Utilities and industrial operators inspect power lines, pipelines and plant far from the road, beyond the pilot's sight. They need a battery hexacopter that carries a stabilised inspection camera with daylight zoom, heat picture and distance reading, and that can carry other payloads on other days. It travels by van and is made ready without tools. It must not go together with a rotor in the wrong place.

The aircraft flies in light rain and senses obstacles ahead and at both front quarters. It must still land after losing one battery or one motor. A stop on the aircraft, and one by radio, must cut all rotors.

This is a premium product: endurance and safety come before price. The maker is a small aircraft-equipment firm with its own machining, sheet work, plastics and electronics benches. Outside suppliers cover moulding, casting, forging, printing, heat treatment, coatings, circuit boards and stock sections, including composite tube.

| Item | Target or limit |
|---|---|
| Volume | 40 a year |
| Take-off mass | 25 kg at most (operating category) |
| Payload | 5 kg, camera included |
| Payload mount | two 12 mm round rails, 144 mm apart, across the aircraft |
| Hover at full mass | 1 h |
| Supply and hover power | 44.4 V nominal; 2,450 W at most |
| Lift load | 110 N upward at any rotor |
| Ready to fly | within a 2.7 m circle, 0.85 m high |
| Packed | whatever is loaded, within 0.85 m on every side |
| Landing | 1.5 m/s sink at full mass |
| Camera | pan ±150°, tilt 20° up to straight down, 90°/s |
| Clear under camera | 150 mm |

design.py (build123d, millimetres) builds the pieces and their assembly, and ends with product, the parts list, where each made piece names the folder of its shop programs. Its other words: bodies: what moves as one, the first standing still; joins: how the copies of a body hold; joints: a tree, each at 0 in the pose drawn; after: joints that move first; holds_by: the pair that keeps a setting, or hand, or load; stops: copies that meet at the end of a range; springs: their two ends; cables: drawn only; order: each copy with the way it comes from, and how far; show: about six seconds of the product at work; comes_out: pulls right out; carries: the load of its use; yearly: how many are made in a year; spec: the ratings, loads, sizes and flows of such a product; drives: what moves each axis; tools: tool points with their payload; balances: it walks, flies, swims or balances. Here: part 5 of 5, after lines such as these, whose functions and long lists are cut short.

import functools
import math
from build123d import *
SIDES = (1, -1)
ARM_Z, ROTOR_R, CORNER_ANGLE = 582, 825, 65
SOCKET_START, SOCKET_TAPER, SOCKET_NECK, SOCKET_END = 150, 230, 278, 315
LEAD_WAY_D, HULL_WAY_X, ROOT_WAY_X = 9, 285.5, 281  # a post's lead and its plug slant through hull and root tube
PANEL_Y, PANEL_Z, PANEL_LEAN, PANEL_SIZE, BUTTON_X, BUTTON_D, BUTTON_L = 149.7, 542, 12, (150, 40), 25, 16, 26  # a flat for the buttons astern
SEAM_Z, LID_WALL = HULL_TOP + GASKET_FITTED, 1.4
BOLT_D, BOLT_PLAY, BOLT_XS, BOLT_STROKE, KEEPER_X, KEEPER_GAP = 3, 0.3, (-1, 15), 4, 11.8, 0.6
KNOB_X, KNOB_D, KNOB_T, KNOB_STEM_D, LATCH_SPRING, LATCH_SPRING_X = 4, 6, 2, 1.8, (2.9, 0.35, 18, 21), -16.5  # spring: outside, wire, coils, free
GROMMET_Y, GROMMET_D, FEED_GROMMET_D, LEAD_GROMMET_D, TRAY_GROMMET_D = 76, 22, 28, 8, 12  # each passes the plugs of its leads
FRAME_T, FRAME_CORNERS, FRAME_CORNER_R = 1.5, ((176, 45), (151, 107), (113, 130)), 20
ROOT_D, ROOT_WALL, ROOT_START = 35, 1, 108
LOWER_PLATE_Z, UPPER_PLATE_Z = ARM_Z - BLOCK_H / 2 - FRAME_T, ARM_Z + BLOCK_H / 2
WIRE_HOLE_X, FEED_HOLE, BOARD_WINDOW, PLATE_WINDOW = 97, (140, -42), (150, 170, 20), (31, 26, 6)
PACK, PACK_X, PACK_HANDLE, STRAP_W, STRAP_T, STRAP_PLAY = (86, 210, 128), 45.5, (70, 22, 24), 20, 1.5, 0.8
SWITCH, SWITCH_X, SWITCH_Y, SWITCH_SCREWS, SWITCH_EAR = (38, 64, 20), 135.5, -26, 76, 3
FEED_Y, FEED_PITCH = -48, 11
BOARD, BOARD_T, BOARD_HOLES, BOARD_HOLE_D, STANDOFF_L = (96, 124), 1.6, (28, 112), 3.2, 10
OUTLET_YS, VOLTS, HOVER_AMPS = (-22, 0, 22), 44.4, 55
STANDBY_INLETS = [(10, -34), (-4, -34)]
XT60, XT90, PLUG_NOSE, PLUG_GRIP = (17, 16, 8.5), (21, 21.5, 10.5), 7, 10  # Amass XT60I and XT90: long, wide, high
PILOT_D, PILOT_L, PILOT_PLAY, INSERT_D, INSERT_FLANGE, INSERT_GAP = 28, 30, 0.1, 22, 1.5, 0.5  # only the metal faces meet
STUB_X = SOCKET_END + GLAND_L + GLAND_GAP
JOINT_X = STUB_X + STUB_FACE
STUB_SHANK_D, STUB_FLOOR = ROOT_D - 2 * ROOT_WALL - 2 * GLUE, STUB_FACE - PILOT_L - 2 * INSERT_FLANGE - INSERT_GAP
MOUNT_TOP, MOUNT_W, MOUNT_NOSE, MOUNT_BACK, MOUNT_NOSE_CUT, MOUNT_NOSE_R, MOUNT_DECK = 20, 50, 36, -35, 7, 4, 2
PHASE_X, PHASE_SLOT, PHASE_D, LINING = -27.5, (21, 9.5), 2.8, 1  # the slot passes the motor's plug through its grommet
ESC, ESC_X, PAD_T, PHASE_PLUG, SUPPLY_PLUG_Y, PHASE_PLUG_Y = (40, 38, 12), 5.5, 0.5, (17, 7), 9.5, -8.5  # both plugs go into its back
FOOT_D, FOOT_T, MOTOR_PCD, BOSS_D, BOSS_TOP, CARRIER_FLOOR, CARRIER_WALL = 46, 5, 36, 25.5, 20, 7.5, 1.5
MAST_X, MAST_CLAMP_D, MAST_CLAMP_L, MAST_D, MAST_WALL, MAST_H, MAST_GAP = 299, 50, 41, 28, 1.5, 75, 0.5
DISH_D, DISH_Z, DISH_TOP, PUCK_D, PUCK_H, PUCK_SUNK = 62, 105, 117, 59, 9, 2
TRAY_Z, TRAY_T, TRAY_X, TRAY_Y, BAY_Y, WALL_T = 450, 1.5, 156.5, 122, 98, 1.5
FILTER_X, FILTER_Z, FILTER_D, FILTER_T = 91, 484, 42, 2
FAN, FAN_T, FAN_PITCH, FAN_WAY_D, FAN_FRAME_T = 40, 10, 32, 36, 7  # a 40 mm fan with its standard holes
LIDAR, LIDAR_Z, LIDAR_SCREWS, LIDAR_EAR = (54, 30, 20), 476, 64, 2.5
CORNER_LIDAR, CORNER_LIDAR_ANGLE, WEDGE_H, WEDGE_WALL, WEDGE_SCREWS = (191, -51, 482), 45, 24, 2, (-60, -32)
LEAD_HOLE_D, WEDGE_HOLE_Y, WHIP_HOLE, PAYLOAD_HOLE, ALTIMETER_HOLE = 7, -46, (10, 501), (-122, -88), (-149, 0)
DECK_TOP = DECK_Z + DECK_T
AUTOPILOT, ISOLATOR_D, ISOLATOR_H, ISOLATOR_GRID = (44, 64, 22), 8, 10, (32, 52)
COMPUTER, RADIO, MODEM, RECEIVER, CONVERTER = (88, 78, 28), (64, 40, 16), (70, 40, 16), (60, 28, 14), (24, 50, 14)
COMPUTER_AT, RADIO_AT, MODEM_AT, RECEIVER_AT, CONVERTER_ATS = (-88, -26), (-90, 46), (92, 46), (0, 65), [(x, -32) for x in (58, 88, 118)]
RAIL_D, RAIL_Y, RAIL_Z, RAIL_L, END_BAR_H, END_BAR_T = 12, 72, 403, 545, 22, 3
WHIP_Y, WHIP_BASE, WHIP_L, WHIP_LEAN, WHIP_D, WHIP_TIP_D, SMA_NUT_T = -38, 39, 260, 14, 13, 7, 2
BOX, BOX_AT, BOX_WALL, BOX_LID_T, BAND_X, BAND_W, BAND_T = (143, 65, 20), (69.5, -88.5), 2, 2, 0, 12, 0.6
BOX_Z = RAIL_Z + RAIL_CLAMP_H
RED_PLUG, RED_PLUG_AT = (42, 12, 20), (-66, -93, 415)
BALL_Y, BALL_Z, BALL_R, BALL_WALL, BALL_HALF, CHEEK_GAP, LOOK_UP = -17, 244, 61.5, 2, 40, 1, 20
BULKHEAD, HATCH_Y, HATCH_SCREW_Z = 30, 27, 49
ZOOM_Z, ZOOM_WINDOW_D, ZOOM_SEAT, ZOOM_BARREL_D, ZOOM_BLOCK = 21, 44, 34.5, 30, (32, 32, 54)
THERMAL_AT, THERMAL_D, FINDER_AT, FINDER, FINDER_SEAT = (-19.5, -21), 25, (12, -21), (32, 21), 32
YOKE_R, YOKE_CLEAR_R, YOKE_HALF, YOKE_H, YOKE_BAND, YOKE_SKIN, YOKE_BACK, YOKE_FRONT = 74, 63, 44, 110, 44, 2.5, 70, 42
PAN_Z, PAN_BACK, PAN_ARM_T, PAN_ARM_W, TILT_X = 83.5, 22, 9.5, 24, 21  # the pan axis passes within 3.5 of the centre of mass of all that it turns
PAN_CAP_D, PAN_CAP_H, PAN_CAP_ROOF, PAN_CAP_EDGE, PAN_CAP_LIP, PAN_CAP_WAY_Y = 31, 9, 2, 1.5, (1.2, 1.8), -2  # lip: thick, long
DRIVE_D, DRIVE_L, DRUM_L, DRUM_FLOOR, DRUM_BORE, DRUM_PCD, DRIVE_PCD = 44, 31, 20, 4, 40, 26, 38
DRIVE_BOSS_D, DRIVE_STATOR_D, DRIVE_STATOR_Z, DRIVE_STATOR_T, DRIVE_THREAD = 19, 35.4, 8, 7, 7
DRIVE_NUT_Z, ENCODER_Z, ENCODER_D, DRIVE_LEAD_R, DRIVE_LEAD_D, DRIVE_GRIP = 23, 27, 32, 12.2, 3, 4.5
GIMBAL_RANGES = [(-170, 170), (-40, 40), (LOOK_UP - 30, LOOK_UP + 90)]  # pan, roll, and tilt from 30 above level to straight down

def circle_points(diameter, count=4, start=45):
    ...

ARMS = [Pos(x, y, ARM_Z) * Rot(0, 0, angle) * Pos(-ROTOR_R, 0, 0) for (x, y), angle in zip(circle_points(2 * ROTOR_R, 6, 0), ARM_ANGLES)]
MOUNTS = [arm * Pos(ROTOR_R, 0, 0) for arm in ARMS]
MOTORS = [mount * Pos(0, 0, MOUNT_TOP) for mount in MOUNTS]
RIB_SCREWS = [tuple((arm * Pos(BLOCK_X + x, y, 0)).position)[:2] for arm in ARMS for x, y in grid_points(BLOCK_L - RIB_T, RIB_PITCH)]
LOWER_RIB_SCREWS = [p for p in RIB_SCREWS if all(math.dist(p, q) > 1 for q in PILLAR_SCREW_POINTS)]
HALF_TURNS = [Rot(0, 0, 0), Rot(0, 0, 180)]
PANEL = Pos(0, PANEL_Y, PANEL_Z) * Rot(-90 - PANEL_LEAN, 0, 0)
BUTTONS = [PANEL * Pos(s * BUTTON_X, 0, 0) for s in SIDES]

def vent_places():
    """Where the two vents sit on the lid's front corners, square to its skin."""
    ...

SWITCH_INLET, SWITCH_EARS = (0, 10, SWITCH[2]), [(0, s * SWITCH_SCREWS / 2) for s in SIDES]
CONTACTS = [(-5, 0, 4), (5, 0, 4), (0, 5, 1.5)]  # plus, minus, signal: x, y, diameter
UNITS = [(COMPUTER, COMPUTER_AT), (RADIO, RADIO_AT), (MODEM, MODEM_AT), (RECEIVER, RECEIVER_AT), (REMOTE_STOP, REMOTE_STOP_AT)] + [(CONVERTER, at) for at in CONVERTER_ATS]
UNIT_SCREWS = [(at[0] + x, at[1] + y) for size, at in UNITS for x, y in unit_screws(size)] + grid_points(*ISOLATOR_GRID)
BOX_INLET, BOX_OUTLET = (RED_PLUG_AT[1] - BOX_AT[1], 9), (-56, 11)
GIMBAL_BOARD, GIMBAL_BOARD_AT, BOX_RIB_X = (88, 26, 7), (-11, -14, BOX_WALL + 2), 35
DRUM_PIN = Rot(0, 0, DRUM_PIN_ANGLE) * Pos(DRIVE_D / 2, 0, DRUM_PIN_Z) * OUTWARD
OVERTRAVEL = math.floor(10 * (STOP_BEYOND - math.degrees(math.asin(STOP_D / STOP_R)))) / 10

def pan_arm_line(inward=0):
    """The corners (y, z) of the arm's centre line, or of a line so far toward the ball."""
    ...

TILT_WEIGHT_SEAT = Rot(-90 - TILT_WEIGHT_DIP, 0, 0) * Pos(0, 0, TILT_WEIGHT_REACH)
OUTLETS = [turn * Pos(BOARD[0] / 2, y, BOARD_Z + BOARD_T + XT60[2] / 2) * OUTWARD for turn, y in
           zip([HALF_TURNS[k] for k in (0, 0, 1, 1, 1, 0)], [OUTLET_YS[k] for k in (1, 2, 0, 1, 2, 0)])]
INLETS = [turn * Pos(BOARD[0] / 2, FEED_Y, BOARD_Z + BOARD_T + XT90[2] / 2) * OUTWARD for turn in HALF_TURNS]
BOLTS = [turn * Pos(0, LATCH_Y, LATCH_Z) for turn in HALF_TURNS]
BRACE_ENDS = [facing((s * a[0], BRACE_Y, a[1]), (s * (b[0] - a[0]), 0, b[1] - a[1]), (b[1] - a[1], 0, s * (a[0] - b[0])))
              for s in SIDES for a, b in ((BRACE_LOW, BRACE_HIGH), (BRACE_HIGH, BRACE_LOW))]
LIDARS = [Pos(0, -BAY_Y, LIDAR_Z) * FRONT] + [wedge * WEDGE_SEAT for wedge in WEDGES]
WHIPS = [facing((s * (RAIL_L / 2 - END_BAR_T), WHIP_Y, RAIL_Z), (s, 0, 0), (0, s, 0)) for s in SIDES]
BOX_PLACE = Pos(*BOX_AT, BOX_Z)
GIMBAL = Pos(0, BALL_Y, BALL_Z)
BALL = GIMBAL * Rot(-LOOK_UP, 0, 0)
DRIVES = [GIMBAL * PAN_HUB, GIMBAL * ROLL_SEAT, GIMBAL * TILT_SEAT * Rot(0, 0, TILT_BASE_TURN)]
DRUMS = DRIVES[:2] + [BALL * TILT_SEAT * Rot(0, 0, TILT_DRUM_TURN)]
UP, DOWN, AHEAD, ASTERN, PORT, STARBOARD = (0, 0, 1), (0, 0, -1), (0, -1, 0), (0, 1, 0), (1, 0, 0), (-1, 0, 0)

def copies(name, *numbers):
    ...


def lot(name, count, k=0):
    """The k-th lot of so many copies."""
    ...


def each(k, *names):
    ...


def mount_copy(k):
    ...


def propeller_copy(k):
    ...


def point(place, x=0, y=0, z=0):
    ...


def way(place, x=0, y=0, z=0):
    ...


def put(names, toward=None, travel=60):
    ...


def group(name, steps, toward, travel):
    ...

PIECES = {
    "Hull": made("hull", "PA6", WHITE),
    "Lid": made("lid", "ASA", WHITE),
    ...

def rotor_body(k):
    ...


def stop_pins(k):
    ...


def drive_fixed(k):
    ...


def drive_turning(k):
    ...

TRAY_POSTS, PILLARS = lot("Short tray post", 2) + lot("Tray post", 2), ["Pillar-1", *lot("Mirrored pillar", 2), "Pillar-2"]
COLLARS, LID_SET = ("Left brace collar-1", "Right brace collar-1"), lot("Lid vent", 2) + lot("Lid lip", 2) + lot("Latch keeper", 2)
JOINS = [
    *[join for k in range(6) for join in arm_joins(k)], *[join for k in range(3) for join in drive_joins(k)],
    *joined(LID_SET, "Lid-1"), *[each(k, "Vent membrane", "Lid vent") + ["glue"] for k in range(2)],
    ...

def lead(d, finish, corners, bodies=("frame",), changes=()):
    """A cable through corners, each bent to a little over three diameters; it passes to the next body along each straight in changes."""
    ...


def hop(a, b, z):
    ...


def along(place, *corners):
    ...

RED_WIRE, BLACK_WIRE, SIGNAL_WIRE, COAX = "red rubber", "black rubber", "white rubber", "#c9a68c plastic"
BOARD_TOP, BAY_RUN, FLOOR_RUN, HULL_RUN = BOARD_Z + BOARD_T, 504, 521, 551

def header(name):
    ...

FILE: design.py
def arm_cables(k):
    """14 AWG pair and throttle lead: board to coupling, coupling to speed controller; then the three phases.
    All six outlet plugs are wired alike; in a clockwise arm the leads make half a turn in the root tube to meet its turned insert.
    Both looms lie in a loop inside the arm tube, which pays out 75, so the controller is plugged in under the open mount."""
    cables, outlet, hand = [], OUTLETS[k] * Pos(0, 0, PLUG_GRIP), (-1) ** k
    grip, level = ESC_X - ESC[0] / 2 - PLUG_GRIP, PAD_T + ESC[2] / 2
    for d, finish, across, (y, z, _) in zip((3.3, 3.3, 1.6), (RED_WIRE, BLACK_WIRE, SIGNAL_WIRE), (-3.4, 3.4, 0), CONTACTS):
        twist, dip = (JOINT_X + 120, z, -across), (BOARD_TOP + XT60[2] / 2 if k % 3 == 0 else 546) - ARM_Z
        start = along(outlet, (across, 0, 0)) + (along(outlet, (across, 0, 12)) if k % 3 else [])
        root = [(WIRE_HOLE_X, across, dip), (WIRE_HOLE_X, across, z)] + ([((ROOT_START + STUB_X) / 2, *twist[1:])] if k % 2 else [])
        y, z = hand * y, hand * z
        cables.append(lead(d, finish, start + along(ARMS[k], *root, (STUB_X + STUB_FLOOR - 12, y, z))))
        loop = [(x, across + aside, height) for x, aside, height in (
            (-250, -5.2, -11), (-130, -5.2, -11), (-130, 0, 11), (-190, 0, 11), (-190, 5.2, -11), (-120, 5.2, -11),
            (-85, 7.5, level), (-40, 7.5, level), (-27, SUPPLY_PLUG_Y, level), (grip, SUPPLY_PLUG_Y, level))]
        cables.append(lead(d, finish, along(ARMS[k], (JOINT_X - PILOT_L + 12, y, z), (JOINT_X + 40, y, z), twist) + along(MOUNTS[k], *loop)))
    for y in (-3, 0, 3):
        back = y + PHASE_PLUG_Y
        cables.append(lead(PHASE_D, BLACK_WIRE, along(MOUNTS[k], (PHASE_X - 1.5, y, MOUNT_TOP + FOOT_T), (PHASE_X - 1.5, y, 11.3), (-105, y, 11.3), (-105, back, -5),
                                                      (-75, back, -5), (-48, back, level), (grip, back, level))))
    return cables


def supply_cables(k):
    """8 AWG pairs from pack to switch to board; the pack's CAN lead; the switch's standby and signal leads; its stop channel from the button."""
    turn, cables, deck, (x, feed_y) = HALF_TURNS[k], [], UPPER_PLATE_Z + FRAME_T, FEED_HOLE
    pack_side, switch_top = PACK_X + PACK[0] / 2, deck + SWITCH[2]
    for finish, side in ((BLACK_WIRE, FEED_PITCH / 2), (RED_WIRE, -FEED_PITCH / 2)):
        y, z = SWITCH_Y + SWITCH_INLET[1] + side, BOARD_TOP + XT90[2] / 2
        cables.append(lead(6, finish, along(turn, (pack_side, y, 668), (SWITCH_X, y, 668), (SWITCH_X, y, switch_top + PLUG_GRIP))))
        cables.append(lead(6, finish, along(turn, (x, feed_y + side, deck), (x, feed_y + side, z), (BOARD[0] / 2 + PLUG_GRIP, FEED_Y + side, z))))
    return cables + [
        lead(2.4, SIGNAL_WIRE, along(turn, (pack_side, feed_y, 660), (SWITCH_X, feed_y, 660), (SWITCH_X, feed_y, switch_top))),
        lead(3.4, BLACK_WIRE, hop(point(turn, x + 8, feed_y, deck), (*STANDBY_INLETS[k], BOARD_TOP), HULL_RUN - 3)),
        lead(2.4, SIGNAL_WIRE, hop(point(turn, x - 8, feed_y, deck), header(f"switch {k + 1}"), HULL_RUN + 2)),
        button_lead(BUTTONS[0] * Pos(6 * k - 3, 0, 0), f"stop {k + 1}")]


def button_lead(button, name):
    tail = along(button, (0, 0, -BUTTON_L), (0, 0, -BUTTON_L - 12))
    return lead(1.6, SIGNAL_WIRE, tail + hop(tail[1], header(name), tail[1][2])[2:])


def floor_lead(d, name, grommet, end, run):
    """From a header of the power board down through a grommet in the hull's floor to a unit in the bay."""
    return lead(d, BLACK_WIRE, hop(header(name), grommet, HULL_RUN - 5)[:3] + hop(grommet, end, run)[1:])


def mast_cable(k, top, rest):
    """Down a post, slanting through hull and root tube, along inside the tube and down the frame's grommet: a 1.13 coax, or for the
    compass a flat four-core lead as thick. A silicone sleeve guards it in both holes, and its plug passes them."""
    slant = [(x, 0, x - ROOT_WAY_X + (ROOT_D - ROOT_WALL) / 2) for x in (MAST_X - 3, ROOT_WAY_X - 6)]
    run, drop = slant[1][2], (WIRE_HOLE_X - 4, 7)
    sleeve = [(slant[0][0], 0, slant[0][2] + 8), *slant, (slant[1][0] - 10, 0, run)]
    return [lead(2.4, SIGNAL_WIRE, along(ARMS[k], *sleeve)),
            lead(1.13, COAX, along(ARMS[k], (slant[0][0], 0, top), *slant, (SOCKET_TAPER, 0, run), (*drop, run), (*drop, FLOOR_RUN - ARM_Z)) + rest)]


def top_of(size, at, x=0, y=0):
    return (at[0] + x, at[1] + y, DECK_TOP + size[2])


def autopilot(x, y):
    return (x, y, DECK_TOP + ISOLATOR_H + AUTOPILOT[2])

def bay_cables():
    # Each lead but the coax and the 12 V pairs is multi-core, with supply and return; the small plugs on the units aren't drawn
    # The leads from the hull have a service loop of 120, so that the bay can be lowered on them and unplugged
    five_a, five_b, twelve = converters = [functools.partial(top_of, CONVERTER, at) for at in CONVERTER_ATS]
    computer, radio, modem, receiver, remote = [functools.partial(top_of, size, at) for size, at in UNITS[:5]]
    cables = [floor_lead(3, f"converter {k + 1}", (4 - 4 * k, 4 - 4 * k - GROMMET_Y), top(0, -18), 490 + 3.5 * k) for k, top in enumerate(converters)]
    cables += [floor_lead(2.6, name, (6 * s, GROMMET_Y - 2), autopilot(8 * s, 26), BAY_RUN + 2) for name, s in (("throttles", 1), ("monitor", -1))]
    cables += [floor_lead(1.6, f"remote {k + 1}", (3 + 2.5 * k, GROMMET_Y + 5 - 2.5 * k), remote(8 * k - 14, 4), 492 + 3 * k) for k in range(2)]
    cables += [button_lead(BUTTONS[1], "arming"), lead(1.6, BLACK_WIRE, hop(five_b(8, 14), remote(12, -4), 487))]
    cables += [lead(2.6, BLACK_WIRE, hop(a, b, BAY_RUN)) for a, b in ((five_a(0, 16), autopilot(16, -16)), (five_b(0, 20), autopilot(16, -8)))]
    cables += [lead(2, BLACK_WIRE, hop(a, b, BAY_RUN)) for a, b in (
        (computer(36, 20), autopilot(-16, -6)), (computer(-36, 30), radio(-24, 0)), (computer(36, 32), modem(-24, -6)), (receiver(-20, -6), autopilot(-16, 24)))]
    plug = (RED_PLUG_AT[0] - RED_PLUG[0] / 2, *RED_PLUG_AT[1:])

    def to_plug(d, finish, start, run, x, y):
        hole = (PAYLOAD_HOLE[0] + x, PAYLOAD_HOLE[1] + y)
        return lead(d, finish, hop(start, hole, run)[:3] + [(*hole, plug[2] + 12 + x), (plug[0] - 20, plug[1] + y, plug[2] + x), (plug[0], plug[1] + y, plug[2] + x)])

    for finish, side in ((RED_WIRE, 1.1), (BLACK_WIRE, -1.1)):  # 18 AWG pairs
        cables += [lead(2, finish, hop(twelve(0, side), computer(36, side - 18), BAY_RUN + 3)), to_plug(2, finish, twelve(8, side - 10), BAY_RUN + 5.5, 1.6, side)]
    for s in SIDES:
        wall, fan = s * (TRAY_X - 9), (s * (FILTER_X - 10), WALL_T + FAN_FRAME_T + FAN_T - BAY_Y, FILTER_Z + FAN / 2 - 1)
        cables.append(lead(1.4, BLACK_WIRE, [fan, (fan[0], fan[1] + 7, fan[2])] + hop(fan, computer(34 * s, -34), fan[2])[2:]))
        cables.append(lead(2, BLACK_WIRE, along(LIDARS[1 + (s < 0)], (0, 0, 0), (0, 0, -9)) + [(wall, WEDGE_HOLE_Y, CORNER_LIDAR[2])]
                           + hop((wall, WEDGE_HOLE_Y, 0), autopilot(16 * s, 6), BAY_RUN + 3)[1:]))
        end = modem(26, 0) if s > 0 else radio(-24, 12)
        cables.append(lead(2, COAX, [(s * (RAIL_L / 2 - END_BAR_T - 8), WHIP_Y, RAIL_Z), (s * 240, WHIP_Y, RAIL_Z), (s * 208, -14, 446), (s * 184, *WHIP_HOLE), (wall, *WHIP_HOLE)]
                           + hop(end, end, WHIP_HOLE[1])[2:]))
    box = BOX_PLACE * Pos(-BOX[0] / 2, *BOX_INLET)
    return cables + [
        lead(2, BLACK_WIRE, [(0, -BAY_Y, LIDAR_Z), (0, -84, LIDAR_Z)] + hop((0, -84, 0), autopilot(6, -26), BAY_RUN)[1:]),
        lead(2, BLACK_WIRE, hop((*ALTIMETER_HOLE, TRAY_Z), autopilot(-16, 16), BAY_RUN)),
        to_plug(3, BLACK_WIRE, computer(-34, -24), BAY_RUN + 1, -1.6, 0),
        lead(5, BLACK_WIRE, [(RED_PLUG_AT[0] + RED_PLUG[0] / 2, *RED_PLUG_AT[1:])] + along(box, (-32, 0, -5.5), (-11, 0, 0), ((BOX[0] - GIMBAL_BOARD[0]) / 2 + GIMBAL_BOARD_AT[0], 0, 0)))]


CAMERA_BOARD_Y, YOKE_WAY_R = ZOOM_BLOCK[2] - BULKHEAD, YOKE_CLEAR_R + 2.3


def box_way(x, z):
    """Out of the payload box, so far off the middle of its grommet."""
    side, high = BOX_OUTLET[0] + x, BOX_OUTLET[1] + z
    return along(BOX_PLACE, (side + 4, -1, 8 + z), (side + 4, 6, 8 + z), (side, 22, high), (side, 44, high))


def arm_way(x):
    """Along the pan arm, so far off its middle."""
    _, (corner, level), (back, knee), _ = pan_arm_line(1)
    return along(GIMBAL, (x, corner - 12, level), (x, corner + 2, level - 3.5), (x, back - 3.5, knee + 3), (x, back, knee - 10))


def yoke_way(z):
    """Round the yoke and through the drive cheek, so far above their middle."""
    return along(GIMBAL, *[(*p, z) for p in circle_points(2 * YOKE_WAY_R, 28, 90)[:24:-1]], (45.8, 45, z), (45.8, 34, z), (53.6, 23, z))


def gimbal_cables(finish, side):
    """One of the three leads that run side by side from board to board, through each hollow spindle."""
    board, loop, tap, drop, feed = ENCODER_Z + 1, DRIVE_L + 2.5, 9, PAN_CAP_WAY_Y - 0.7, -11
    roll, tilt, (_, level), (back, _) = YOKE_BACK + board, TILT_X + board, *pan_arm_line(1)[::3]
    pan, beside = [Pos(side, 0, 0) * place for place in (DRIVES[0], GIMBAL)]
    above, ball = [Pos(0, 0, side) * place for place in (GIMBAL, BALL)]
    runs = [
        (box_way(side, -0.5) + along(pan, (0, drop, BOX_Z + BOX_OUTLET[1] - 0.5 - BALL_Z - PAN_Z), *hop((0, drop, 0), (0, feed, board), loop)[1:]), ("frame",)),
        (along(pan, *hop((0, tap, board), (0, 0, 0), loop)[:3]) + along(beside, (0, PAN_BACK, level)) + arm_way(side) + along(beside, (0, back, 11), (0, roll, 11)), ("frame", "pan")),
        (along(above, (-tap, roll, 0), (-tap, YOKE_BACK + loop, 0), (0, YOKE_BACK + loop, 0), (0, YOKE_WAY_R, 0)) + yoke_way(side)
         + along(above, (54.3, tap, 0), (tilt, tap, 0)), ("pan", "roll")),
        (along(above, (tilt, -tap, 0), (TILT_X + loop, -tap, 0), (TILT_X + loop, 0, 0)) + along(ball, (8, 0, 0), (8, CAMERA_BOARD_Y, 0)), ("roll", "tilt")),
    ]
    return [lead(1.3, finish, corners, bodies, (2,) * (len(bodies) - 1)) for corners, bodies in runs]


def video_cables():
    """One unbroken micro-coax from the gimbal controller to the camera board, and the leads of the two lower sensors."""
    (_, level), (back, _), off, beside = *pan_arm_line(1)[::3], 1.4, 2.7
    to_pan = box_way(0, 1) + along(GIMBAL, (0, PAN_BACK - off, BOX_Z + BOX_OUTLET[1] + 1 - BALL_Z))
    to_roll = along(GIMBAL, (0, PAN_BACK - off, level - off)) + arm_way(beside) + along(GIMBAL, (off, back, 0))
    to_tilt = along(GIMBAL, (off, YOKE_WAY_R + off, 0)) + yoke_way(beside) + along(GIMBAL, (56.5, off, 0))
    corners = to_pan + to_roll + to_tilt + along(GIMBAL, (14, off, 0)) + along(BALL, (14, CAMERA_BOARD_Y, 0))
    spindles = [len(run) - 1 for run in (to_pan, to_pan + to_roll, to_pan + to_roll + to_tilt)]
    return [lead(1.13, COAX, corners, ("frame", "pan", "roll", "tilt"), spindles),
            lead(2, BLACK_WIRE, along(BALL, (-14, 17 - BULKHEAD, -20), (-14, 0, -20), (-10, 14, -6), (-10, CAMERA_BOARD_Y, -6)), ("tilt",)),
            lead(2, BLACK_WIRE, along(BALL, (6, 5 - FINDER_SEAT, -21), (6, 0, -21), (2, 14, -6), (2, CAMERA_BOARD_Y, -6)), ("tilt",))]


def winding_leads(drive, body):
    """The three phases of a gimbal motor, from its driver board."""
    ends = (ENCODER_Z, DRIVE_STATOR_Z + DRIVE_STATOR_T + 2)
    return [lead(0.9, RED_WIRE, along(drive, *[(DRIVE_LEAD_R + x, y, z) for z in ends]), (body,)) for x, y in circle_points(1.4, 3, 0)]


def motor_steps(k):
    rotor = [put(each(k, "Motor cap")), put(each(k, "Motor shaft"), UP, 45), put(each(k, "Motor magnets"), DOWN, 35)]
    return [put(each(k, "Motor base")), put(each(k, "Motor stator", "Motor winding"), UP, 25), put(each(k, "Thrust bearing outer", "Thrust bearing inner"), DOWN, 15),
            put(each(k, "Motor spacer"), UP, 20), put(each(k, "Top bearing outer", "Top bearing inner"), UP, 15), *group(f"rotor {k + 1}", rotor, UP, 30),
            put(each(k, "Thrust washer"), DOWN, 10), put(each(k, "Thrust screw"), DOWN, 15)]


def arm_steps(k):
    out, back = way(ARMS[k], 1), way(ARMS[k], -1)
    cover = [put(each(k, "Mount cover")), put(each(k, "Thermal pad"), UP, 10), put(each(k, "Speed controller"), UP, 15),
             put(each(k, "Supply plug", "Phase plug"), back, 15)]
    arm = [put(each(k, "Coupling spigot")), put(each(k, "Coupling seal"), back, 35), put(each(k, "Arm plug"), back, 20),
           put(each(k, "Nut friction ring"), out, 100), put(each(k, "Ring nut"), out, 115), put(each(k, "Arm tube"), out, 70), put(mount_copy(k), out, 50),
           put(each(k, "Spigot pin", "Mount pin") + lot("Sleeve screw", 2, k), way(ARMS[k], 0, 1), 35), put(each(k, "Phase grommet"), UP, 10),
           *group(f"motor {k + 1}", motor_steps(k), UP, 20), put(lot("Motor screw", 4, k), DOWN, 35), *group(f"controller {k + 1}", cover, DOWN, 45),
           put(lot("Cover screw", 4, k), DOWN, 40)]
    return group(f"arm {k + 1}", arm, out, 60)


def root_steps(k):
    """A root tube comes with its finished lead, whose plug is fed down through the frame's grommet."""
    out, back = way(ARMS[k], 1), way(ARMS[k], -1)
    gland = [put(each(k, "Seal gland")), put(each(k, "Socket seal"), out, 10)]
    stub = [put(each(k, "Coupling stub")), put(lot("Coupling key", 2, k), out, 20), put(each(k, "Root tube"), back, 45), put(each(k, "Stub pin"), UP, 15),
            *group(f"gland {k + 1}", gland, back, 220), put(each(k, "Arm socket"), out, 60)]
    return group(f"root {k + 1}", stub, out, 225) + [put(each(k, "Root pin"), UP, 40), put(each(k, "Outlet plug"), way(OUTLETS[k], z=1), 12)]


def drive_steps(k):
    back, front, spacers = way(DRIVES[k], z=1), way(DRIVES[k], z=-1), lot("Spindle spacer", 3, k)
    rings = [copies("Gimbal bearing outer", n) + copies("Gimbal bearing inner", n) for n in (2 * k + 1, 2 * k + 2)]
    drum = [put(each(k, "Drive drum")), put(each(k, "Drive spindle"), front, 35), put(each(k, "Drive magnets"), back, 30),
            put(each(k, "Drum pin"), way(DRUMS[k] * DRUM_PIN, z=1), 15), put(spacers[0], back, 30)]
    return [put(each(k, "Drive base")), put(stop_pins(k), front, 20), put(each(k, "Lead bush"), back, 15), put(each(k, "Drive stator", "Drive winding"), front, 20),
            put(rings[0], back, 30), put(spacers[1], back, 25), put(rings[1], back, 20), *group(f"drum {k + 1}", drum, front, 30), put(spacers[2], back, 15),
            put(each(k, "Spindle nut"), back, 15), put(each(k, "Encoder magnet"), back, 10), put(each(k, "Encoder board"), back, 10)]


def gimbal_steps():
    look, behind = way(BALL, y=-1), way(BALL, y=1)
    zoom = [put("Zoom camera-1"), put("Camera board-1", behind, 10)]
    idle = [put("Idle cheek-1"), put("Roll weight-1", PORT, 20), put("Idler pin-1", PORT, 20)]
    hatch = [put("Ball hatch-1"), put("Tilt weight-1", way(BALL * TILT_WEIGHT_SEAT, z=-1), 40)]
    ball = [put("Ball body-1"), *group("tilt drive", drive_steps(2), PORT, 30), {"put": lot("Tilt screw", 4), "path": [[-14, 0, 0], way(BALL, y=60)]},
            put("Thermal camera-1", behind, 80), *group("zoom", zoom, behind, 70), put("Range finder-1", look, 40), put("Zoom window-1", look, 30),
            *group("hatch", hatch, behind, 15), put(lot("Hatch screw", 2), behind, 45), put(["Gimbal bearing outer-7", "Gimbal bearing inner-7"], STARBOARD, 15),
            put(lot("Ball vent", 4), STARBOARD, 10), put("Drive cheek-1", PORT, 25), put(copies("Base screw", 9, 10), PORT, 20), *group("idle cheek", idle, STARBOARD, 15)]
    cap = [put("Pan cap-1"), put("Cap grommet-1", UP, 10)]
    arm = [put("Pan arm-1"), put("Arm cover-1", (0, -0.7071, -0.7071), 30), *group("pan drive", drive_steps(0), UP, 10), {"put": lot("Drum screw", 4), "from": DOWN, "travel": 120},
           *group("roll drive", drive_steps(1) + [put("Yoke-1", AHEAD, 10), put(lot("Drum screw", 4, 1), AHEAD, 45)], AHEAD, 130), put(lot("Base screw", 4, 1), ASTERN, 20)]
    return arm + [put("Damper ring-1", UP, 10), put(lot("Base screw", 4), UP, 15), *group("pan cap", cap, UP, 15), put(lot("Damper", 4), UP, 10), put(lot("Damper screw", 4), DOWN, 15),
                  put("Payload plate-1", UP, 10), put(lot("Damper screw", 4, 1), UP, 15), *group("ball", ball, AHEAD, 170),
                  put(lot("Cheek screw", 2), PORT, 30), put(lot("Cheek screw", 2, 1), STARBOARD, 30)]


def undercarriage_steps():
    steps = []
    for k in range(2):
        skid = [put(each(k, "Skid")), put(each(k, "Red inner foam"), AHEAD, 230), put(each(k, "Black inner foam"), ASTERN, 230), put(f"Skid tee-{k + 3}", AHEAD, 180),
                put(f"Skid tee-{k + 1}", ASTERN, 180), put(each(k, "Red end foam"), AHEAD, 150), put(each(k, "Black end foam"), ASTERN, 150)]
        steps += group(f"skid {k + 1}", skid, DOWN, 30)
    steps += [put(lot("Tee pin", 2), ASTERN, 180), put(lot("Tee pin", 2, 1), AHEAD, 180), put(COLLARS, ASTERN, 40), put(lot("Collar cap", 2), AHEAD, 40), put(lot("Collar screw", 8), AHEAD, 40)]
    for k in range(2):
        lower = way(BRACE_ENDS[2 * k], z=-1)
        brace = [put(each(k, "Brace slider")), put(each(k, "Slider ring"), lower, 10), put(each(k, "Brace"), lower, 60), put(each(k, "Brace end"), lower, 25)]
        steps += group(f"brace {k + 1}", brace, ASTERN, 30)
    return steps + [put(lot("Brace screw", 2) + lot("Bracket screw", 2), ASTERN, 30), {"put": lot("Brace nut", 4), "path": [[0, -12, 0], [0, 0, -20]]}]


def bay_steps():
    deck = [put("Avionics deck-1"), put(["Mission computer-1", "Radio-1", "Modem-1", "Satellite receiver-1", "Remote stop-1", "Converter 12 V-1"] + lot("Converter 5 V", 2), UP, 35),
            *group("autopilot", [put("Flight controller-1"), put(lot("Isolator", 4), DOWN, 10)], UP, 35), put(lot("Unit screw", len(UNIT_SCREWS)), DOWN, 15)]
    front = [put("Front wall-1"), put(lot("Air filter", 2), AHEAD, 10), put(lot("Fan frame", 2), ASTERN, 10), put(lot("Fan", 2), ASTERN, 10),
             put(lot("Fan screw", 4), ASTERN, 20), put("Obstacle sensor-1", AHEAD, 10), put(lot("Sensor screw", 2), AHEAD, 35), put(lot("Sensor nut", 2), ASTERN, 15),
             put(lot("Corner block", 2, 1), ASTERN, 10), put(lot("Wall screw", 2, 1), AHEAD, 15)]
    rear = [put("Rear wall-1"), put(lot("Air filter", 2, 1), ASTERN, 10), put(lot("Corner block", 2), AHEAD, 10), put(lot("Wall screw", 2), ASTERN, 15)]
    steps = [put("Tray floor-1"), put("Tray grommet-1", UP, 10), put(copies("Standoff", *range(5, 11)), UP, 10), put(lot("Deck screw", 6), DOWN, 15), put("Altimeter-1", DOWN, 10),
             *group("deck", deck, UP, 20), put(lot("Deck screw", 6, 1), UP, 45), *group("front wall", front, UP, 55), *group("rear wall", rear, UP, 70)]
    for k, (out, back) in enumerate(((PORT, STARBOARD), (STARBOARD, PORT))):
        look = way(LIDARS[k + 1], z=1)
        side = [put(each(k, "Rail hanger")), put(each(k, "Hanger grommet"), out, 10), put(each(k, "Sensor wedge"), out, 10), put(lot("Wedge screw", 2, 2 * k), back, 15),
                put(f"Obstacle sensor-{k + 2}", look, 10), put(lot("Wedge screw", 2, 2 * k + 1), look, 35)]
        steps += group(f"side {k + 1}", side, out, 20) + [put(copies("Hanger screw", k + 1, k + 3), out, 15)]
    return steps + [put(lot("Rail", 2), PORT, 520), put("End bar-1", PORT, 10), put("End bar-2", STARBOARD, 10), put("Plug holder-1", AHEAD, 50), put("Payload plug-1", AHEAD, 50)]


def mast_steps(k):
    post = [put(each(k, "Antenna post")), put(each(k, "Antenna socket"), DOWN, 90), put(each(k, "Helix antenna"), UP, 15)]
    compass = [put("Compass post-1"), put("Compass puck-1", UP, 10)]
    return group(f"mast {k + 1}", post if k < 2 else compass, UP, 40) + [put(each(k, "Post cap"), DOWN, 30), put(lot("Post screw", 4, k), DOWN, 40)]


def outfit_steps():
    steps = []
    for k in range(2):
        out, back = way(WHIPS[k], z=1), way(WHIPS[k], z=-1)
        steps += [put(f"Antenna socket-{k + 3}", back, 20), put(each(k, "Antenna nut"), out, 15), put(each(k, "Whip antenna"), out, 15)]
    box = [put("Payload box-1"), put(lot("Box insert", 4), UP, 20), put("Box grommet-1", STARBOARD, 10), put("Box grommet-2", ASTERN, 10),
           put("Gimbal controller-1", UP, 25), put("Payload box lid-1", UP, 10), put("Box band-1", PORT, 85)]
    return steps + [put(lot("Rail clamp", 5), UP, 15), put(lot("Rail clamp", 5, 1), DOWN, 20), *group("payload box", box, AHEAD, 90),
                    *group("gimbal", gimbal_steps(), DOWN, 30), {"put": lot("Rail screw", 4), "path": [[0, 0, -32], [0, 90, 0]]},
                    {"put": copies("Rail screw", 5, 6) + lot("Box screw", 2), "path": [[0, 0, -32], [0, -90, 0]]},
                    put(copies("Rail screw", 7, 8), DOWN, 35), put(lot("Rail nut", 6), UP, 12)]


LOWER_RIBS, UPPER_RIBS = lot("Rib screw", len(LOWER_RIB_SCREWS)), lot("Rib screw", len(LOWER_RIB_SCREWS) + len(RIB_SCREWS))[len(LOWER_RIB_SCREWS):]
FRAME_STEPS = [put("Lower plate-1"), put(lot("Frame grommet", 6) + lot("Feed grommet", 2), UP, 10), put(lot("Root block", 6) + lot("Frame web", 2), UP, 10),
               put(LOWER_RIBS, DOWN, 15), put(PILLARS, DOWN, 10), put(lot("Pillar screw", 8), DOWN, 90),
               *group("upper plate", [put("Upper plate-1"), put(lot("Switch nut", 4), DOWN, 10)], UP, 10), put(UPPER_RIBS, UP, 35)]
BOARD_STEPS = [put("Power board-1"), put(lot("Arm outlet", 6) + lot("Battery inlet", 2), UP, 10), put(lot("Standoff", 4), DOWN, 10), put(lot("Board screw", 4, 1), UP, 20)]
LID_STEPS = [put("Lid-1"), *[put(each(k, name), way(place, z=side), 15) for name, side in (("Lid vent", 1), ("Vent membrane", -1)) for k, place in enumerate(vent_places())],
             put("Lid lip-1", (0, 0.7071, -0.7071), 30), put("Lid lip-2", (0, -0.7071, -0.7071), 30)]


def latch_steps(k):
    out, along_bolt = way(BOLTS[k], y=-1), way(BOLTS[k], 1)
    latch = [put(each(k, "Latch base")), put(each(k, "Latch spring"), along_bolt, 30), put(each(k, "Latch bolt"), along_bolt, 20),
             put(each(k, "Latch knob"), out, 10), put(each(k, "Latch keeper"), along_bolt, 35),
             put(lot("Latch peg", 2, k) + lot("Latch peg", 2, k + 2), way(BOLTS[k], y=1), 12)]
    return group(f"latch {k + 1}", latch, out, 20)


ORDER = [
    put("Hull-1"), put(lot("Grommet", 2), DOWN, 10), put(["Stop button-1", "Arming button-1"], way(PANEL, z=1), 35), put(lot("Button nut", 2), way(PANEL, z=-1), 30),
    *group("power board", BOARD_STEPS, UP, 130), put(lot("Board screw", 4), DOWN, 15),
    *group("frame", FRAME_STEPS, UP, 150), *[step for k in range(6) for step in root_steps(k)], put("Lid gasket-1", UP, 10), put("Bay gasket-1", DOWN, 10),
    put(lot("Pack switch", 2), UP, 40), put(lot("Switch screw", 4), UP, 40), *[put(each(k, "Battery plug"), way(place, z=1), 12) for k, place in enumerate(INLETS)],
    *[step for k in range(3) for step in mast_steps(k)],
    put(lot("Leg hoop", 2), DOWN, 35), put(lot("Leg pin", 2), ASTERN, 35), put(lot("Leg pin", 2, 1), AHEAD, 35),
    put(lot("Post stud", 4), DOWN, 20), put("Brace bracket-1", DOWN, 20), put(TRAY_POSTS, DOWN, 20), *undercarriage_steps(),
    *group("bay", bay_steps(), DOWN, 75), put(lot("Tray screw", 4), DOWN, 20), *outfit_steps(), *[step for k in range(6) for step in arm_steps(k)],
    *group("cradle", [put("Pack cradle-1"), put(lot("Pack mat", 2), UP, 60)], UP, 80),
    put(lot("Battery pack", 2)[:1], UP, 90), put(lot("Battery pack", 2)[1:], UP, 160), {"put": lot("Battery strap", 2), "in_place": "tied"}, put(lot("Battery plug", 2, 1), UP, 70),
    # The latches go on shut, with the lid held down on the gasket
    *group("lid", LID_STEPS, UP, 70), *latch_steps(0), *latch_steps(1),
    put([propeller_copy(k) for k in range(6)], UP, 20), put(lot("Propeller plate", 6), UP, 15), put(lot("Propeller screw", 24), UP, 35),
]
LATCHES, GIMBAL_AXES = ("front latch", "rear latch"), ("pan", "roll", "tilt")
GIMBAL_TRAVELS = [[low - OVERTRAVEL, high + OVERTRAVEL] for low, high in GIMBAL_RANGES]

product = {
    "name": "Inspection hexacopter with gimbal camera",
    "yearly": 40,
    "pieces": PIECES,
    "bodies": {
        "frame": ["Hull-1"],
        "lid": ["Lid-1"] + LID_SET + lot("Vent membrane", 2) + lot("Latch peg", 4, 1),
        **{latch: each(k, "Latch bolt", "Latch knob") for k, latch in enumerate(LATCHES)},
        **{f"rotor {k + 1}": rotor_body(k) for k in range(6)},
        "pan": drive_turning(0) + drive_fixed(1) + ["Pan arm-1", "Arm cover-1"] + lot("Drum screw", 4) + lot("Base screw", 4, 1),
        "roll": drive_turning(1) + drive_fixed(2) + ["Yoke-1", "Drive cheek-1", "Idle cheek-1", "Roll weight-1", "Idler pin-1", "Gimbal bearing inner-7"]
        + lot("Drum screw", 4, 1) + lot("Cheek screw", 4) + copies("Base screw", 9, 10),
        "tilt": drive_turning(2) + ["Ball body-1", "Ball hatch-1", "Tilt weight-1", "Zoom camera-1", "Zoom window-1", "Thermal camera-1", "Range finder-1", "Camera board-1",
                                    "Gimbal bearing outer-7"] + lot("Tilt screw", 4) + lot("Hatch screw", 2) + lot("Ball vent", 4),
    },
    "joins": JOINS,
    "joints": [
        *[{"name": f"rotor {k + 1}", "type": "hinge", "on": "frame", "moves": f"rotor {k + 1}", "at": point(MOTORS[k]), "axis": DOWN if k % 2 else UP} for k in range(6)],
        *[{"name": name, "type": "hinge", "on": on, "moves": name, "at": point(drive), "axis": way(drive, z=1), "range": travel}
          for name, on, drive, travel in zip(GIMBAL_AXES, ("frame", *GIMBAL_AXES), DRIVES, GIMBAL_TRAVELS)],
        *[{"name": latch, "type": "slide", "on": "frame", "moves": latch, "at": point(BOLTS[k]), "axis": way(BOLTS[k], -1), "range": [0, BOLT_STROKE]}
          for k, latch in enumerate(LATCHES)],
        {"name": "lid", "type": "slide", "on": "frame", "moves": "lid", "at": [0, 0, SEAM_Z], "axis": UP, "range": [0, 70], "comes_out": True, "holds_by": "hand",
         "after": dict.fromkeys(LATCHES, BOLT_STROKE)},
    ],
    "stops": [
        *[{"joint": name, "at": end, "between": [f"Drum pin-{k + 1}", pin]} for k, name in enumerate(GIMBAL_AXES) for end, pin in zip(GIMBAL_TRAVELS[k], 2 * stop_pins(k))],
        *[{"joint": latch, "at": end, "between": each(k, "Latch knob", "Latch base")} for k, latch in enumerate(LATCHES) for end in (0, BOLT_STROKE)],
    ],
    "springs": [{"copy": f"Latch spring-{k + 1}", "from": ["frame", point(BOLTS[k], LATCH_SPRING_X)], "to": [latch, point(BOLTS[k], BOLT_XS[0])]} for k, latch in enumerate(LATCHES)],
    "drives": [
        *[{"joint": f"rotor {k + 1}", "by": each(k, "Motor stator", "Motor magnets"), "rated": 1.8, "peak": 3, "speed": 3100 * 6} for k in range(6)],
        *[{"joint": joint, "by": each(k, "Drive stator", "Drive magnets"), "rated": 0.1, "peak": 0.18, "speed": 120} for k, joint in enumerate(GIMBAL_AXES)],
    ],
    "tools": [{"on": "Rail-1", "at": [0, 0, RAIL_Z], "payload_kg": 5}],  # both rails carry it; the gimbal counts within it
    "balances": True,
    # Supply rails, their sources and loads:
    # 44.4 V bus, 55 A in hover and 150 A peak: two 12S packs, each by an 8 AWG pair through its own switch and an XT90 to the power board.
    #   Each switch is two banks of MOSFETs back to back, so the rotors' braking energy (510 J from hover) flows back into the packs and lifts the bus by under 2 V.
    #   It closes on a live bus only if its pack is within 0.5 V of it, so no pack charges the other, and reports its pack's cells, heat and current by CAN.
    #   One pack alone carries the hover. With both switches open the controllers stop braking at 54 V, and the board's suppressor has a fuse of its own.
    #   Each rotor motor: 40 A fuse and XT60I on the board, 14 AWG pair (27 A peak) and throttle lead through the coupling, XT60I, 60 A speed controller, three-pole plug, phase leads.
    #   Each switch has its own stop loop, on latching plugs, through one contact of the stop button and one relay of the remote stop. Either opens both loops
    #   and cuts all six drives; a broken lead drops one pack only. The arming button only lets the pilot arm by radio, so nobody stands under turning rotors.
    # 44.4 V standby, 4 A peak: from ahead of both switches through two diodes on the board, so it outlives a stop; one fuse and one lead for each converter.
    # 5 V, 2 x 5 A: two converters, each by a 22 AWG pair to the flight controller, which feeds receiver, compass, altimeter and three obstacle sensors; one feeds the remote stop.
    # 12 V, 3 A outlet: an 18 AWG pair to the mission computer (2.1 A with the radio, modem and two fans that it feeds).
    # 12 V, 7 A outlet: an 18 AWG pair to the red payload plug and on to the gimbal controller (5.3 A peak).
    #   Pan, roll and tilt motors (1.5 A peak) and encoders: one driver board in each drive. A 22 AWG pair and a twisted CAN pair run through the hollow spindles
    #   from board to board and on to the cameras; both pictures and the range come back serialised on one micro-coax.
    "cables": [
        *[cable for k in range(2) for cable in supply_cables(k)], *[cable for k in range(6) for cable in arm_cables(k)], *bay_cables(),
        *gimbal_cables(RED_WIRE, 1.35), *gimbal_cables(SIGNAL_WIRE, 0), *gimbal_cables(BLACK_WIRE, -1.35), *video_cables(),
        *[cable for drive, body in zip(DRIVES, ("frame", "pan", "roll")) for cable in winding_leads(drive, body)],
        *[cable for k, s in ((0, 1), (3, -1)) for cable in mast_cable(k, MAST_H - END_BAR_T - 8, [
            (s * 70, GROMMET_Y, FLOOR_RUN), (s * 1.5, GROMMET_Y - 2, FLOOR_RUN), top_of(RECEIVER, (s * 1.5, GROMMET_Y - 2))])],
        *mast_cable(1, DISH_TOP - PUCK_SUNK, [(70, GROMMET_Y + 6, FLOOR_RUN), (0, GROMMET_Y + 3.5, FLOOR_RUN)] + hop((0, GROMMET_Y + 3.5, 0), autopilot(0, 24), BAY_RUN - 3)[1:]),
    ],
    "order": ORDER,
    "show": [
        {"move": {**{f"rotor {k + 1}": 720 for k in range(6)}, "tilt": 65}, "seconds": 1.5, "steady": True},
        {"move": {**{f"rotor {k + 1}": 1800 for k in range(6)}, "pan": 100, "roll": 20}, "seconds": 1.5, "steady": True},
        {"move": {**{f"rotor {k + 1}": 3240 for k in range(6)}, "pan": -100, "roll": -20, "tilt": LOOK_UP + 90}, "seconds": 2, "steady": True},
        {"move": {**{f"rotor {k + 1}": 4320 for k in range(6)}, "pan": 0, "roll": 0, "tilt": 0}, "seconds": 1.5, "steady": True},
    ],
    "carries": [{"on": ["Rail-1", "Rail-2"], "newtons": 49}],
    "spec": {"grams": 21000, "volts": VOLTS, "watts": 2450, "run_hours": 1,
             "loads": [{"on": mount_copy(k), "newtons": 110, "way": UP, "at": point(MOTORS[k])} for k in range(2)]},
}
